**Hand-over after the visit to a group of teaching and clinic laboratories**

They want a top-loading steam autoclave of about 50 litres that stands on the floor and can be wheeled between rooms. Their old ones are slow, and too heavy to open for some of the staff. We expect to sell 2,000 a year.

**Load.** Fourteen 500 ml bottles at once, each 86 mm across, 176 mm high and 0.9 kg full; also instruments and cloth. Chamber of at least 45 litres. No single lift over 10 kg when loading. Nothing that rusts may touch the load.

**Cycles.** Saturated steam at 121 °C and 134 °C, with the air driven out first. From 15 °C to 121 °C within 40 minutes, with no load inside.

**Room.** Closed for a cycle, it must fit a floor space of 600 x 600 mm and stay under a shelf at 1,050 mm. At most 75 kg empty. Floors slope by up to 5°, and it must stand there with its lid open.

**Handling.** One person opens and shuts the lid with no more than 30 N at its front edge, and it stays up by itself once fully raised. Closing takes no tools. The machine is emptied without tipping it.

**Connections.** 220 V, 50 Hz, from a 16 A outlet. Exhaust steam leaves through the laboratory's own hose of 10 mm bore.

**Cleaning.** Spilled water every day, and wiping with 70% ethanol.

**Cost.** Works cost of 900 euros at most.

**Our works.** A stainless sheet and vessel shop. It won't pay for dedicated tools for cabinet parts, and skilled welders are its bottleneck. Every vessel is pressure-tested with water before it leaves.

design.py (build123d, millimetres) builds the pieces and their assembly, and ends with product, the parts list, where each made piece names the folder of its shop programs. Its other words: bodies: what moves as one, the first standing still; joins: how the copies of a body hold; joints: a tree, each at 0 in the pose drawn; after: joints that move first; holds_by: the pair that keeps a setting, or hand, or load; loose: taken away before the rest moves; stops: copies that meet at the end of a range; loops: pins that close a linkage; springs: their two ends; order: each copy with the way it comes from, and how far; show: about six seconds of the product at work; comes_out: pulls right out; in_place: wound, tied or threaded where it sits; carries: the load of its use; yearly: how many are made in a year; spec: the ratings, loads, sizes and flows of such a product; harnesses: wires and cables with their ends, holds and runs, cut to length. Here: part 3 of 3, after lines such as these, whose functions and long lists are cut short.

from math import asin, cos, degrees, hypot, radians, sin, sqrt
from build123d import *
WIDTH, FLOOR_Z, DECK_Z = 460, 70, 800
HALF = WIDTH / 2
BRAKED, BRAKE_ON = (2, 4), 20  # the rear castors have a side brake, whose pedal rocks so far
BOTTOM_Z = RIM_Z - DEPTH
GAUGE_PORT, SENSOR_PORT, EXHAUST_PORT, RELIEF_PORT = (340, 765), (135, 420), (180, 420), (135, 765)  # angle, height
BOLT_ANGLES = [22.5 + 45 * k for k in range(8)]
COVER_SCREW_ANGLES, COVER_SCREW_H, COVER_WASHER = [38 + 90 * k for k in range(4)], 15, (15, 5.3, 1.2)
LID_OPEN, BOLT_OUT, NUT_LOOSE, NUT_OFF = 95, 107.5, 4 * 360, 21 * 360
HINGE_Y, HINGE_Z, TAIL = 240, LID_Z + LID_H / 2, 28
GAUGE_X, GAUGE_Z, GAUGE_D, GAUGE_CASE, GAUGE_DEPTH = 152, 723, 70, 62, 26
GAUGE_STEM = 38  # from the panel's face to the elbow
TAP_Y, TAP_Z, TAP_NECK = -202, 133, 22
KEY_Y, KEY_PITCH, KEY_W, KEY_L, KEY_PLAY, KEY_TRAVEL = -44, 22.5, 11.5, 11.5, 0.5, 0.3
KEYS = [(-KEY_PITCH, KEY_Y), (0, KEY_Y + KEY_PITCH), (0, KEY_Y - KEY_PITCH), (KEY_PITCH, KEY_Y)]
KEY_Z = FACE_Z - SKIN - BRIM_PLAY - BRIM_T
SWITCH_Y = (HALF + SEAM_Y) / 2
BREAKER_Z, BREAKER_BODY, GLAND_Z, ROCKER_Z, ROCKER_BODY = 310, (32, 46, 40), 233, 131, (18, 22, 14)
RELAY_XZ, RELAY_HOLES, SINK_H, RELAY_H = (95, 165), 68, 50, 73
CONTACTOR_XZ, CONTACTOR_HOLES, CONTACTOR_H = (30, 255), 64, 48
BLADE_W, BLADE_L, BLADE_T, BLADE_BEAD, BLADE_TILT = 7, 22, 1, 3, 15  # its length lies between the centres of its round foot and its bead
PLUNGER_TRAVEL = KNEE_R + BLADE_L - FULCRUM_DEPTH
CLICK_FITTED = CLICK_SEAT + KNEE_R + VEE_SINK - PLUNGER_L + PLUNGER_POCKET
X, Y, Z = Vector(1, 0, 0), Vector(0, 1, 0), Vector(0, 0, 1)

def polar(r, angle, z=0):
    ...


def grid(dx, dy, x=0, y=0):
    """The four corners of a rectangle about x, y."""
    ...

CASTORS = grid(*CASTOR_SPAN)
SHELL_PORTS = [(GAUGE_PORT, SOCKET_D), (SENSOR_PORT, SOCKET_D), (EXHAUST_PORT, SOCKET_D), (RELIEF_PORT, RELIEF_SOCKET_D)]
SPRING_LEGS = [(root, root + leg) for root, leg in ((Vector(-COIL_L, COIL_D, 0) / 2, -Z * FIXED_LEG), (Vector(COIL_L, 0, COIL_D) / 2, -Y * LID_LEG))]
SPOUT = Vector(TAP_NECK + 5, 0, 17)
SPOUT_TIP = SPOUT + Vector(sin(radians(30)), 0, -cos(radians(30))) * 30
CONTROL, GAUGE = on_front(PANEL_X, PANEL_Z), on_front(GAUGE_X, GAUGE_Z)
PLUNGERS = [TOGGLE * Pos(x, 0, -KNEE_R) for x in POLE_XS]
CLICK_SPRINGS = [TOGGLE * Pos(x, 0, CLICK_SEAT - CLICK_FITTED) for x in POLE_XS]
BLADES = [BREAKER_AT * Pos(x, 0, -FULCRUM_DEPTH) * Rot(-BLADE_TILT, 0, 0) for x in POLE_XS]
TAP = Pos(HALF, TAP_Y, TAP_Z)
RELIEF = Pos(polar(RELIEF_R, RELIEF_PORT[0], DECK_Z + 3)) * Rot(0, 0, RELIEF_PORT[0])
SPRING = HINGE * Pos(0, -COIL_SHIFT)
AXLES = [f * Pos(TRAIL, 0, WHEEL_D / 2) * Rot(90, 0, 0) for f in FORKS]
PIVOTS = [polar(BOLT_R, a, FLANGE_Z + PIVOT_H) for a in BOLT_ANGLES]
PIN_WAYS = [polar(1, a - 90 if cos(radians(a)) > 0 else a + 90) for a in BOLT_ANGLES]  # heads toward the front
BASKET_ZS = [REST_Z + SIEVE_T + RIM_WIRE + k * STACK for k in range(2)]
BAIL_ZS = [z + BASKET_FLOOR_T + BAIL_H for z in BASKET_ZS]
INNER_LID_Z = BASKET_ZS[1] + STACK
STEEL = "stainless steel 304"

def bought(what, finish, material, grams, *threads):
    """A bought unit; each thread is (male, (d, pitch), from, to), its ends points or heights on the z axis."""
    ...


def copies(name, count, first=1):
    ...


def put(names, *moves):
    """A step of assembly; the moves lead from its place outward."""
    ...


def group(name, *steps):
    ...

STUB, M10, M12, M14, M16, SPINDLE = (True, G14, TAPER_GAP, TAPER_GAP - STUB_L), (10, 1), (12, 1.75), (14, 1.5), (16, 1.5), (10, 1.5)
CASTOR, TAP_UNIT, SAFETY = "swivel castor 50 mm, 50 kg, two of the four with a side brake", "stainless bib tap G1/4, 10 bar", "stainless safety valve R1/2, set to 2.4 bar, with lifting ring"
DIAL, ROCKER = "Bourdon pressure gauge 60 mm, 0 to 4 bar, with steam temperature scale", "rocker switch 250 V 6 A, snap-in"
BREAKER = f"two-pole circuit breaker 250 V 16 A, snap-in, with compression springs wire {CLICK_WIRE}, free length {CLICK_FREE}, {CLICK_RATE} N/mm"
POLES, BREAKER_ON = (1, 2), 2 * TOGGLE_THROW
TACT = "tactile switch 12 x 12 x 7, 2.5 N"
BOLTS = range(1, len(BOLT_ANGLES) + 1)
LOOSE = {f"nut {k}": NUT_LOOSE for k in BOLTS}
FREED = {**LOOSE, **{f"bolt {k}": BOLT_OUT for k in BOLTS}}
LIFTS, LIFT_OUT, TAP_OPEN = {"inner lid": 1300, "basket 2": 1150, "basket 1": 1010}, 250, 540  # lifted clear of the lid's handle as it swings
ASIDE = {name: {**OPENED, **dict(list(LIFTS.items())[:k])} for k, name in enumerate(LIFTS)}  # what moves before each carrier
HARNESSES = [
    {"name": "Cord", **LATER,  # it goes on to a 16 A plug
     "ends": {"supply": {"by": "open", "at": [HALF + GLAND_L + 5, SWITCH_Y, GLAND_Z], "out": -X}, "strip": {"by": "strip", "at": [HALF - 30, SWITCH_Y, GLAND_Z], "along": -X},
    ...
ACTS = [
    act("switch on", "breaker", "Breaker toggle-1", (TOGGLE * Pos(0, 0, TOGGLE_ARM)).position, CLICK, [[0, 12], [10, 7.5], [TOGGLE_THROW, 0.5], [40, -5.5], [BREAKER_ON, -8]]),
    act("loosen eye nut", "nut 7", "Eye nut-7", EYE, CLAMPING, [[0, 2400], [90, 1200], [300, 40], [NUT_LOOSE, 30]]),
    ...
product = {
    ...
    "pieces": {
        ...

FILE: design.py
        "Tap knob": bought(TAP_UNIT, "chrome", STEEL, 45, (True, SPINDLE, 22, 38)),
        "Gauge": bought(DIAL, "chrome", STEEL, 130, (True, M14, -GAUGE_DEPTH, -GAUGE_STEM - 8)),
        "Gauge dial": {**bought(DIAL, "black paint", "aluminium 5052-H32", 7), "inside": "white paint"},
        "Gauge pointer": bought(DIAL, "white paint", "aluminium 5052-H32", 0.3), "Gauge glass": bought(DIAL, "clear", "glass", 14),
        "Display": {**bought("four-digit LED display 40 x 20, white, common cathode", "#303032 plastic", "PBT-GF30", 7), "inside": "white plastic"},
        "Lamp": bought("LED 3 mm on a spacer", "#c8c8cc plastic", "PC", 0.2),
        "Key": bought("round key cap 11.5 mm, for a tactile switch 12 x 12", "#9aa3b0 plastic", "ABS V0", 0.4),
        "Key switch": bought(TACT, "black plastic", "PA6", 1), "Key stem": bought(TACT, "black plastic", "PA6", 0.2),
        "Grommet": bought("grommet for a 28 mm hole", "black rubber", "rubber EPDM", 3), "Relief grommet": bought("grommet for a 30 mm hole, bore 20", "black rubber", "silicone", 4),
        "Breaker": bought(BREAKER, "#c4c4c8 plastic", "PA6 V0", 85), "Breaker toggle": bought(BREAKER, "#a8a8ac plastic", "PA6 V0", 6),
        "Breaker plunger": bought(BREAKER, "white plastic", "PBT-GF30 V0", 0.4), "Breaker spring": bought(BREAKER, "steel", "spring steel", 0.2),
        "Breaker blade": bought(BREAKER, "copper", "copper", 1.8),
        "Rocker switch": bought(ROCKER, "black plastic", "PA6 V0", 7), "Rocker": bought(ROCKER, "black plastic", "PA6 V0", 1),
        "Heater relay": bought("solid-state relay 250 V 25 A, input 3 to 32 V, on a heat sink of 2 K/W, with finger guard", "black paint", "aluminium 6063-T6", 580,
                               *[(False, (4, 0.7), (0, y, 0), (0, y, 10)) for y in (-RELAY_HOLES / 2, RELAY_HOLES / 2)]),
        "Contactor": bought("two-pole contactor 250 V 25 A, coil 12 V 1.9 W, with tabs", "black plastic", "PBT-GF30 V0", 95,
                            *[(False, (4, 0.7), (x, 0, 0), (x, 0, 9)) for x in (-CONTACTOR_HOLES / 2, CONTACTOR_HOLES / 2)]),
        "Fan": bought("fan 80 x 25, 12 V 1.5 W", "black plastic", "PBT-GF30", 70),
        "Tie mount": bought("self-adhesive cable tie mount 20 x 20", "white plastic", "PA6", 1),
    },
    "bodies": {
        "frame": ["Base-1"],
        "lid": ["Lid ring-1", "Lid dome-1", "Lid cover-1", "Lid handle-1", *copies("Cover screw", 4), *copies("Cover washer", 4)],
        **{f"bolt {k}": [f"Swing bolt-{k}"] for k in BOLTS},
        **{f"nut {k}": [f"Eye nut-{k}"] for k in BOLTS},
        **{f"basket {k}": [f"Basket floor-{k}", f"Basket wall-{k}", f"Basket rim-{k}", f"Basket foot-{k}", *copies("Plate rest", 2, 2 * k + 5), *copies("Bail rivet", 2, 2 * k - 1)] for k in (1, 2)},
        **{f"bail {k}": [f"Bail-{k}"] for k in (1, 2)},
        "inner lid": ["Inner lid-1", "Handle-1", "Basket foot-3"],
        **{f"key {k}": [f"Key stem-{k}", f"Key-{k}"] for k in range(1, 5)},
        **{f"fork {k}": [f"Castor fork-{k}", f"Castor axle-{k}"] for k in range(1, 5)},
        **{f"wheel {k}": [f"Castor wheel-{k}"] for k in range(1, 5)},
        **{f"brake {k}": [f"Castor brake-{n}"] for n, k in enumerate(BRAKED, 1)},
        "tap": ["Tap knob-1"], "safety stem": ["Safety valve stem-1"], "pointer": ["Gauge pointer-1"], "toggle": ["Breaker toggle-1", *copies("Breaker spring", 2)], "rocker": ["Rocker-1"],
        **{f"{part} {k}": [f"Breaker {part}-{k}"] for part in ("plunger", "blade") for k in POLES},
    },
    "joins": [
        *[[panel, tray, "weld"] for panel in ("Front panel-1", "Rear panel-1") for tray in ("Base-1", "Top frame-1")],  # spot welds
        ["Drip hood-1", "Rear panel-1", "weld"],  # spot welds
        *[[f"Earth stud-{k}", c, "weld"] for k, c in enumerate(("Rear panel-1", "Rear panel-1", "Heater seat-1"), 1)],  # capacitor-discharge stud welds
        *[["Shell-1", c, "weld"] for c in ["Bottom-1", "Flange-1", "Relief socket-1", *copies("Socket", 3), *copies("Plate rest", 6)]],  # TIG in jigs, as all welds below
        *[["Bottom-1", c, "weld"] for c in [*copies("Socket", 3, 4), "Heater seat-1"]],
        ["Flange-1", "Hinge bracket-1", "weld"], ["Lid ring-1", "Lid dome-1", "weld"], ["Inner lid-1", "Handle-1", "weld"],
        *[[f"Basket wall-{k}", c, "weld"] for k in (1, 2) for c in [f"Basket floor-{k}", f"Basket rim-{k}", *copies("Plate rest", 2, 2 * k + 5)]],
        *[[f"Basket foot-{k}", c, "weld"] for k, c in enumerate([*copies("Basket floor", 2), "Inner lid-1"], 1)],
        ["Jacket-1", "Shell-1", "glue"], ["Lid cover-1", "Lid ring-1", "glue"],  # heat-proof silicone, which also seals the cover's groove
        ["Lid handle-1", "Lid ring-1", "glue"],  # its stud is screwed in with heat-proof thread lock
        ["Gasket-1", "Flange-1", "press"],  # thumbed into its dovetail, and peeled out for renewal
        *[["Sieve plate-1", c, "rests"] for c in copies("Plate rest", 6)],
        *[[pipe, fitting, "crimp"] for pipe, ends in (("Drain pipe-1", ("Elbow-1", "Coupling-1")), ("Exhaust pipe-1", ("Probe tee-1", "Exhaust valve-1")),
                                                      ("Gauge pipe-1", ("Elbow-2", "Gauge elbow-1"))) for fitting in ends],  # ferrules drawn tight by their nuts
        ["Overlay-1", "Control housing-1", "glue"], ["Face film-1", "Overlay-1", "glue"], ["Grommet-1", "Front panel-1", "snap"], ["Relief grommet-1", "Top frame-1", "snap"],
        *[[c, "Display board-1", "solder"] for c in copies("Display", 3) + copies("Lamp", 6) + copies("Key switch", 4)],
        *[[f"Key-{k}", f"Key stem-{k}", "press"] for k in range(1, 5)],
        *[[c, "Rear panel-1", "snap"] for c in ("Breaker-1", "Rocker switch-1")],
        *[[c, "Rear panel-1", "press"] for c in copies("Standoff", 4)],  # self-clinching
        *[[c, "Control housing-1", "press"] for c in copies("Housing standoff", 4) + copies("Display standoff", 6)],  # likewise
        *[[f"Tie mount-{k + 1}", ("Front panel-1", "Base-1", "Rear panel-1")[on], "glue"] for k, on in enumerate((0, 0, 1, 1, 2, 1))],
    ],
    "joints": [
        *[{"name": f"bolt {k}", "type": "hinge", "on": "frame", "moves": f"bolt {k}", "at": p, "axis": polar(1, a + 90), "range": [0, BOLT_OUT],
           "after": {f"nut {k}": NUT_LOOSE}, "holds_by": "hand"} for k, p, a in zip(BOLTS, PIVOTS, BOLT_ANGLES)],
        *[{"name": f"nut {k}", "type": "screw", "on": f"bolt {k}", "moves": f"nut {k}", "at": p, "axis": Z, "pitch": M12[1], "range": [0, NUT_OFF], "comes_out": True}
          for k, p in zip(BOLTS, PIVOTS)],  # threads, seats and hinge run in anti-seize grease
        {"name": "lid", "type": "hinge", "on": "frame", "moves": "lid", "at": [0, HINGE_Y, HINGE_Z], "axis": -X, "range": [0, LID_OPEN], "after": FREED,
         "holds_by": "hand"},  # from 60 degrees on, its spring carries it to the stop and keeps it there
        *[{"name": name, "type": "slide", "on": "frame", "moves": name, "at": [0, 0, z], "axis": Z, "range": [0, LIFTS[name]], "loose": True,
           "after": {**ASIDE[name], **bail}} for name, z, bail in zip(LIFTS, [INNER_LID_Z, *reversed(BASKET_ZS)], ({}, {"bail 2": 90}, {"bail 1": 90}))],
        *[{"name": f"bail {k}", "type": "hinge", "on": f"basket {k}", "moves": f"bail {k}", "at": [0, 0, z], "axis": X, "range": [0, 180], "after": ASIDE[f"basket {k}"],
           "holds_by": "hand"} for k, z in enumerate(BAIL_ZS, 1)],
        *[{"name": f"key {k}", "type": "slide", "on": "frame", "moves": f"key {k}", "at": (CONTROL * Pos(*p, KEY_Z)).position, "axis": Y, "range": [0, KEY_TRAVEL]}
          for k, p in enumerate(KEYS, 1)],
        *[{"name": f"swivel {k}", "type": "hinge", "on": "frame", "moves": f"fork {k}", "at": [*c, FLOOR_Z - 6], "axis": Z} for k, c in enumerate(CASTORS, 1)],
        *[{"name": f"wheel {k}", "type": "hinge", "on": f"fork {k}", "moves": f"wheel {k}", "at": a.position, "axis": a.z_axis.direction} for k, a in enumerate(AXLES, 1)],
        *[{"name": f"brake {k}", "type": "hinge", "on": f"fork {k}", "moves": f"brake {k}", "at": AXLES[k - 1].position, "axis": AXLES[k - 1].z_axis.direction, "range": [0, BRAKE_ON],
           "holds_by": [f"Castor brake-{n}", f"Castor fork-{k}"]} for n, k in enumerate(BRAKED, 1)],
        {"name": "tap", "type": "screw", "on": "frame", "moves": "tap", "at": [HALF + TAP_NECK, TAP_Y, TAP_Z], "axis": Z, "pitch": SPINDLE[1], "range": [0, TAP_OPEN]},
        {"name": "safety valve", "type": "slide", "on": "frame", "moves": "safety stem", "at": RELIEF.position, "axis": Z, "range": [0, 3], "holds_by": "load"},
        {"name": "pointer", "type": "hinge", "on": "frame", "moves": "pointer", "at": GAUGE.position, "axis": Y, "range": [0, 270], "holds_by": "load"},
        {"name": "breaker", "type": "hinge", "on": "frame", "moves": "toggle", "at": [HALF, SWITCH_Y, BREAKER_Z], "axis": -Y, "range": [0, BREAKER_ON], "holds_by": ["Breaker toggle-1", "Breaker-1"]},
        *[{"name": f"plunger {k}", "type": "slide", "on": "toggle", "moves": f"plunger {k}", "at": p.position, "axis": p.z_axis.direction, "range": [0, PLUNGER_TRAVEL]}
          for k, p in zip(POLES, PLUNGERS)],
        *[{"name": f"blade {k}", "type": "hinge", "on": "frame", "moves": f"blade {k}", "at": p.position, "axis": Y, "range": [0, 2 * BLADE_TILT]} for k, p in zip(POLES, BLADES)],
        {"name": "rocker", "type": "hinge", "on": "frame", "moves": "rocker", "at": [HALF, SWITCH_Y, ROCKER_Z], "axis": -Y, "range": [0, 24], "holds_by": ["Rocker-1", "Rocker switch-1"]},
    ],
    "stops": [
        {"joint": "lid", "at": LID_OPEN, "between": ["Lid ring-1", "Hinge bracket-1"]}, {"joint": "lid", "at": 0, "between": ["Lid ring-1", "Gasket-1"]},
        *[{"joint": f"bolt {k}", "at": at, "between": [f"Swing bolt-{k}", other]} for k in BOLTS for at, other in ((0, "Lid ring-1"), (BOLT_OUT, "Deck-1"))],
        *[{"joint": f"nut {k}", "at": 0, "between": [f"Eye nut-{k}", "Lid ring-1"]} for k in BOLTS],
        *[{"joint": f"bail {k}", "at": at, "between": [f"Bail-{k}", f"Plate rest-{2 * k + n}"]} for k in (1, 2) for at, n in ((0, 6), (180, 5))],
        {"joint": "tap", "at": 0, "between": ["Tap knob-1", "Tap-1"]},
        *[{"joint": "breaker", "at": at, "between": [f"Breaker blade-{k}", "Breaker-1"]} for k in POLES for at in (0, BREAKER_ON)],
    ],
    "loops": [{"between": [f"plunger {k}", f"blade {k}"], "at": p.position, "axis": Y} for k, p in zip(POLES, PLUNGERS)],
    "springs": [
        {"copy": "Lid spring-1", **{side: [body, (SPRING * Pos(tip)).position] for side, body, (_, tip) in zip(("from", "to"), ("frame", "lid"), SPRING_LEGS)}},
        *[{"copy": f"Breaker spring-{k}", "from": [f"plunger {k}", p.position], "to": ["toggle", (p * Pos(0, 0, CLICK_FITTED)).position]} for k, p in zip(POLES, CLICK_SPRINGS)],
    ],
    "order": [
        group("rear", put("Rear panel-1"), put(copies("Standoff", 4), Y * 30), put([*copies("Earth stud", 2), "Drip hood-1"], -Y * 30)),
        put("Base-1"), put("Front panel-1", Z * 40, -Y * 120), put("@rear", Z * 40, Y * 120), put("Top frame-1", Z * 40),
        *[put([f"Castor {part}-{k}" for part in ("plate", "fork", "axle", "wheel")] + [f"Castor brake-{k // 2}"] * (k in BRAKED), -Z * 20) for k in range(1, 5)],
        *[put(copies("Castor screw", 16)[k::4], -Z * 14.2, Vector(*way), -Z * 80) for k, way in enumerate(grid(40, 40))],
        *[put(copies("Castor nut", 4, 4 * k + 1), Z * 100, -Y * y / 2, X * 3 * x) for k, (x, y) in enumerate(CASTORS)],
        put(["Gauge-1", "Gauge dial-1", "Gauge pointer-1", "Gauge glass-1"], -Y * 60),
        group("gauge elbow", put("Gauge elbow-1"), put("Gauge washer-1", -Y * 20)),
        *[put(c, Y * 170, X * 150) for c in ("Gauge clamp-1", "Gauge nut-1", "@gauge elbow", "Grommet-1")],
        *[put([f"Tie mount-{k}" for k in ks], way * 100, X * 400) for ks, way in (((1, 2), Y), ((5,), -Y), ((3, 4, 6), Z))],
        group("board", put("Display board-1"), put(copies("Display", 3) + copies("Lamp", 6), -Y * 20),
              *[put([f"Key switch-{k}", f"Key stem-{k}"], -Y * 20) for k in range(1, 5)], put(copies("Key", 4), -Y * 20)),
        group("controls", put("Control housing-1"), put(copies("Housing standoff", 4) + copies("Display standoff", 6), -Y * 30), put("Overlay-1", -Y * 10), put("Face film-1", -Y * 10), put("@board", Y * 40), put(copies("Display screw", 6), Y * 40)),
        put("@controls", -Y * 30), put(copies("Housing screw", 4), Y * 170, X * 150),
        put("Coupling-1", -X * 40, Y * 150, X * 100), put(["Tap-1", "Tap knob-1"], X * 30),
        put("Deck-1", Z * 40), put(["Deck seal-1", "Relief grommet-1"], Z * 20), put(copies("Flange spacer", 4), Z * 20),

        group("vessel", put("Shell-1"), put(copies("Plate rest", 6), -Z * 60), put("Bottom-1", -Z * 20), put("Flange-1", Z * 20), put("Hinge bracket-1", Y * 30),
              *[put(c, polar(30, at[0])) for c, (at, d) in zip([*copies("Socket", 3), "Relief socket-1"], SHELL_PORTS)],
              put([*copies("Socket", 3, 4), "Heater seat-1"], -Z * 40), put("Earth stud-3", -Z * 40), {"put": ["Jacket-1"], "in_place": "wound"},
              put(copies("Heater seal", 2), Z * 600), put("Heater-1", Z * 650), put("Float switch-1", Z * 650),
              put([*copies("Heater nut", 2), "Overheat cut-out-1", "Elbow-1"], -Z * 140), put("Gasket-1", Z * 60),
              put(copies("Swing bolt", 8), Z * 80),
              *[step for k, way in zip(BOLTS, PIN_WAYS) for step in (put(f"Pivot pin-{k}", way * 50, Z * 100), put(f"Clip-{k}", Z * 100))]),
        put("@vessel", Z * 620), *[put([f"Flange screw-{k}" for k in pair], -Z * 400, way * 150) for pair, way in (((1, 4), X), ((2, 3), -X))],
        put("Relief elbow-1", polar(15, RELIEF_PORT[0]), -Z * 580, -Y * 100, -X * 200), put(["Safety valve-1", "Safety valve stem-1"], Z * 150),
        put("Pressure sensor-1", polar(15, SENSOR_PORT[0]), -Z * 230, -Y * 100, -X * 200),
        put(["Breaker-1", "Breaker toggle-1", *[f"Breaker {part}-{k}" for part in ("plunger", "spring", "blade") for k in POLES]], X * 70),
        put(["Rocker switch-1", "Rocker-1"], X * 40), put("Cord gland-1", X * 20), put("Gland nut-1", -X * 40, -Y * 150, X * 100),
        put("Contactor-1", -Y * 50, -Z * 100, -Y * 100, X * 500), put(["Main board-1", "Heater relay-1", "Fan-1"], -Y * 150, X * 500), put("Exhaust valve-1", -Y * 100, -X * 100),
        put(copies("Board screw", 4), -Y * 150, X * 500),
        *[put(c, way, out * 400) for k, (way, out) in enumerate(((-Y * 90, X), (-Y * 90, -X), (-Z * 100, X)), 1) for c in (f"Earth nut-{k}", f"Lock washer-{k}", f"Earth nut-{k + 3}")],
        put([*copies("Panel screw", 4, 5), *copies("Fan screw", 4), "Hose nipple-1"], Y * 30),
        put("Probe tee-1", -X * 80), put("Temperature probe-1", -X * 80), put("Elbow-2", polar(80, GAUGE_PORT[0])),
        put("Drain pipe-1", -X * 15, -Z * 15, Y * 100, X * 350), put("Exhaust pipe-1", -Y * 40, -X * 80), put("Gauge pipe-1", -Z * 350, Y * 50, X * 150),
        put("Sieve plate-1", Z * 560),
        *[step for k in (1, 2) for step in (
            group(f"basket {k}", put(f"Basket floor-{k}"), put(f"Basket foot-{k}", -Z * 20), put(f"Basket wall-{k}", Z * 20), put(copies("Plate rest", 2, 2 * k + 5), -X * 20, Z * 60),
                  put(f"Basket rim-{k}", Z * 20), put(f"Bail-{k}", Z * 40), put(f"Bail rivet-{2 * k - 1}", X * 20), put(f"Bail rivet-{2 * k}", -X * 20)),
            put(f"@basket {k}", Z * 560))],
        group("inner lid", put("Inner lid-1"), put("Basket foot-3", -Z * 20), put("Handle-1", Z * 20)), put("@inner lid", Z * 150),
        group("spring", put("Lid spring-1"), put("Spring mandrel-1", X * 100)),
        group("lid", put("Lid ring-1"), put("Lid dome-1", -Z * 60), put("Lid cover-1", Z * 100),
              *[put(f"Cover {part}-{k}", polar(60, a)) for k, a in enumerate(COVER_SCREW_ANGLES, 1) for part in ("washer", "screw")], put("Lid handle-1", -Y * 30), put("@spring", Y * 100)),
        put("@lid", Z * 100), put("Hinge pin-1", X * 250), put("Clip-9", Z * 100),  # it is pinned upright, with its spring nearly slack
        put(copies("Eye nut", 8), Z * 80),
        *[step for k, way in ((1, X), (2, -X)) for step in (put(f"Side panel-{k}", -Z * 25, way * 100), put(copies("Panel screw", 2, 2 * k - 1), way * 80))],
    ],
    "show": [
        {"move": LOOSE, "seconds": 0.7}, {"move": {f"bolt {k}": BOLT_OUT for k in BOLTS}, "seconds": 0.5}, {"move": {"lid": LID_OPEN}, "seconds": 0.8},
        *[{"move": {"inner lid": 1.8 * LIFT_OUT * up, "bail 2": 90 * up, "basket 2": LIFT_OUT * up}, "seconds": 0.6} for up in (1, 0)],
        {"move": {"lid": 0}, "seconds": 0.8}, {"move": {f"bolt {k}": 0 for k in BOLTS}, "seconds": 0.5}, {"move": {f"nut {k}": 0 for k in BOLTS}, "seconds": 0.7},
        {"move": {"breaker": BREAKER_ON, "rocker": 24, "key 4": KEY_TRAVEL}, "seconds": 0.3}, {"light": True, "move": {"key 4": 0, "pointer": 150}, "seconds": 1},
    ],
    "carries": [{"on": [f"Basket floor-{k}"], "newtons": 80} for k in (1, 2)],
    "harnesses": HARNESSES,
    "spec": {
        "volts": 220, "watts": 3000, "bar": 2.2, "range_c": [15, 134], "grams": 66800, "hot": {"Heater-1": 150}, "meets": ["water", "autoclave"],
        "wetted": ["Shell-1", "Bottom-1", "Flange-1", "Lid ring-1", "Lid dome-1", "Gasket-1", "Heater-1", "Heater seal-1", "Sieve plate-1", "Basket wall-1", "Basket floor-1", "Inner lid-1"],
        "mates": [["Relief socket-1", "G1/2"], ["Socket-1", "G1/4"]],
        "loads": [{"in": "Shell-1", "bar": 2.4}],
        "flows": [{"of": "water", "bar": 2.2, "in": [0, 0, BOTTOM_Z - 4], "out": (TAP * Pos(SPOUT_TIP + (SPOUT - SPOUT_TIP) / 10)).position, "open": {"tap": TAP_OPEN}, "shut": {"tap": 0}, "bore": 4}],
        "acts": ACTS,
    },
}
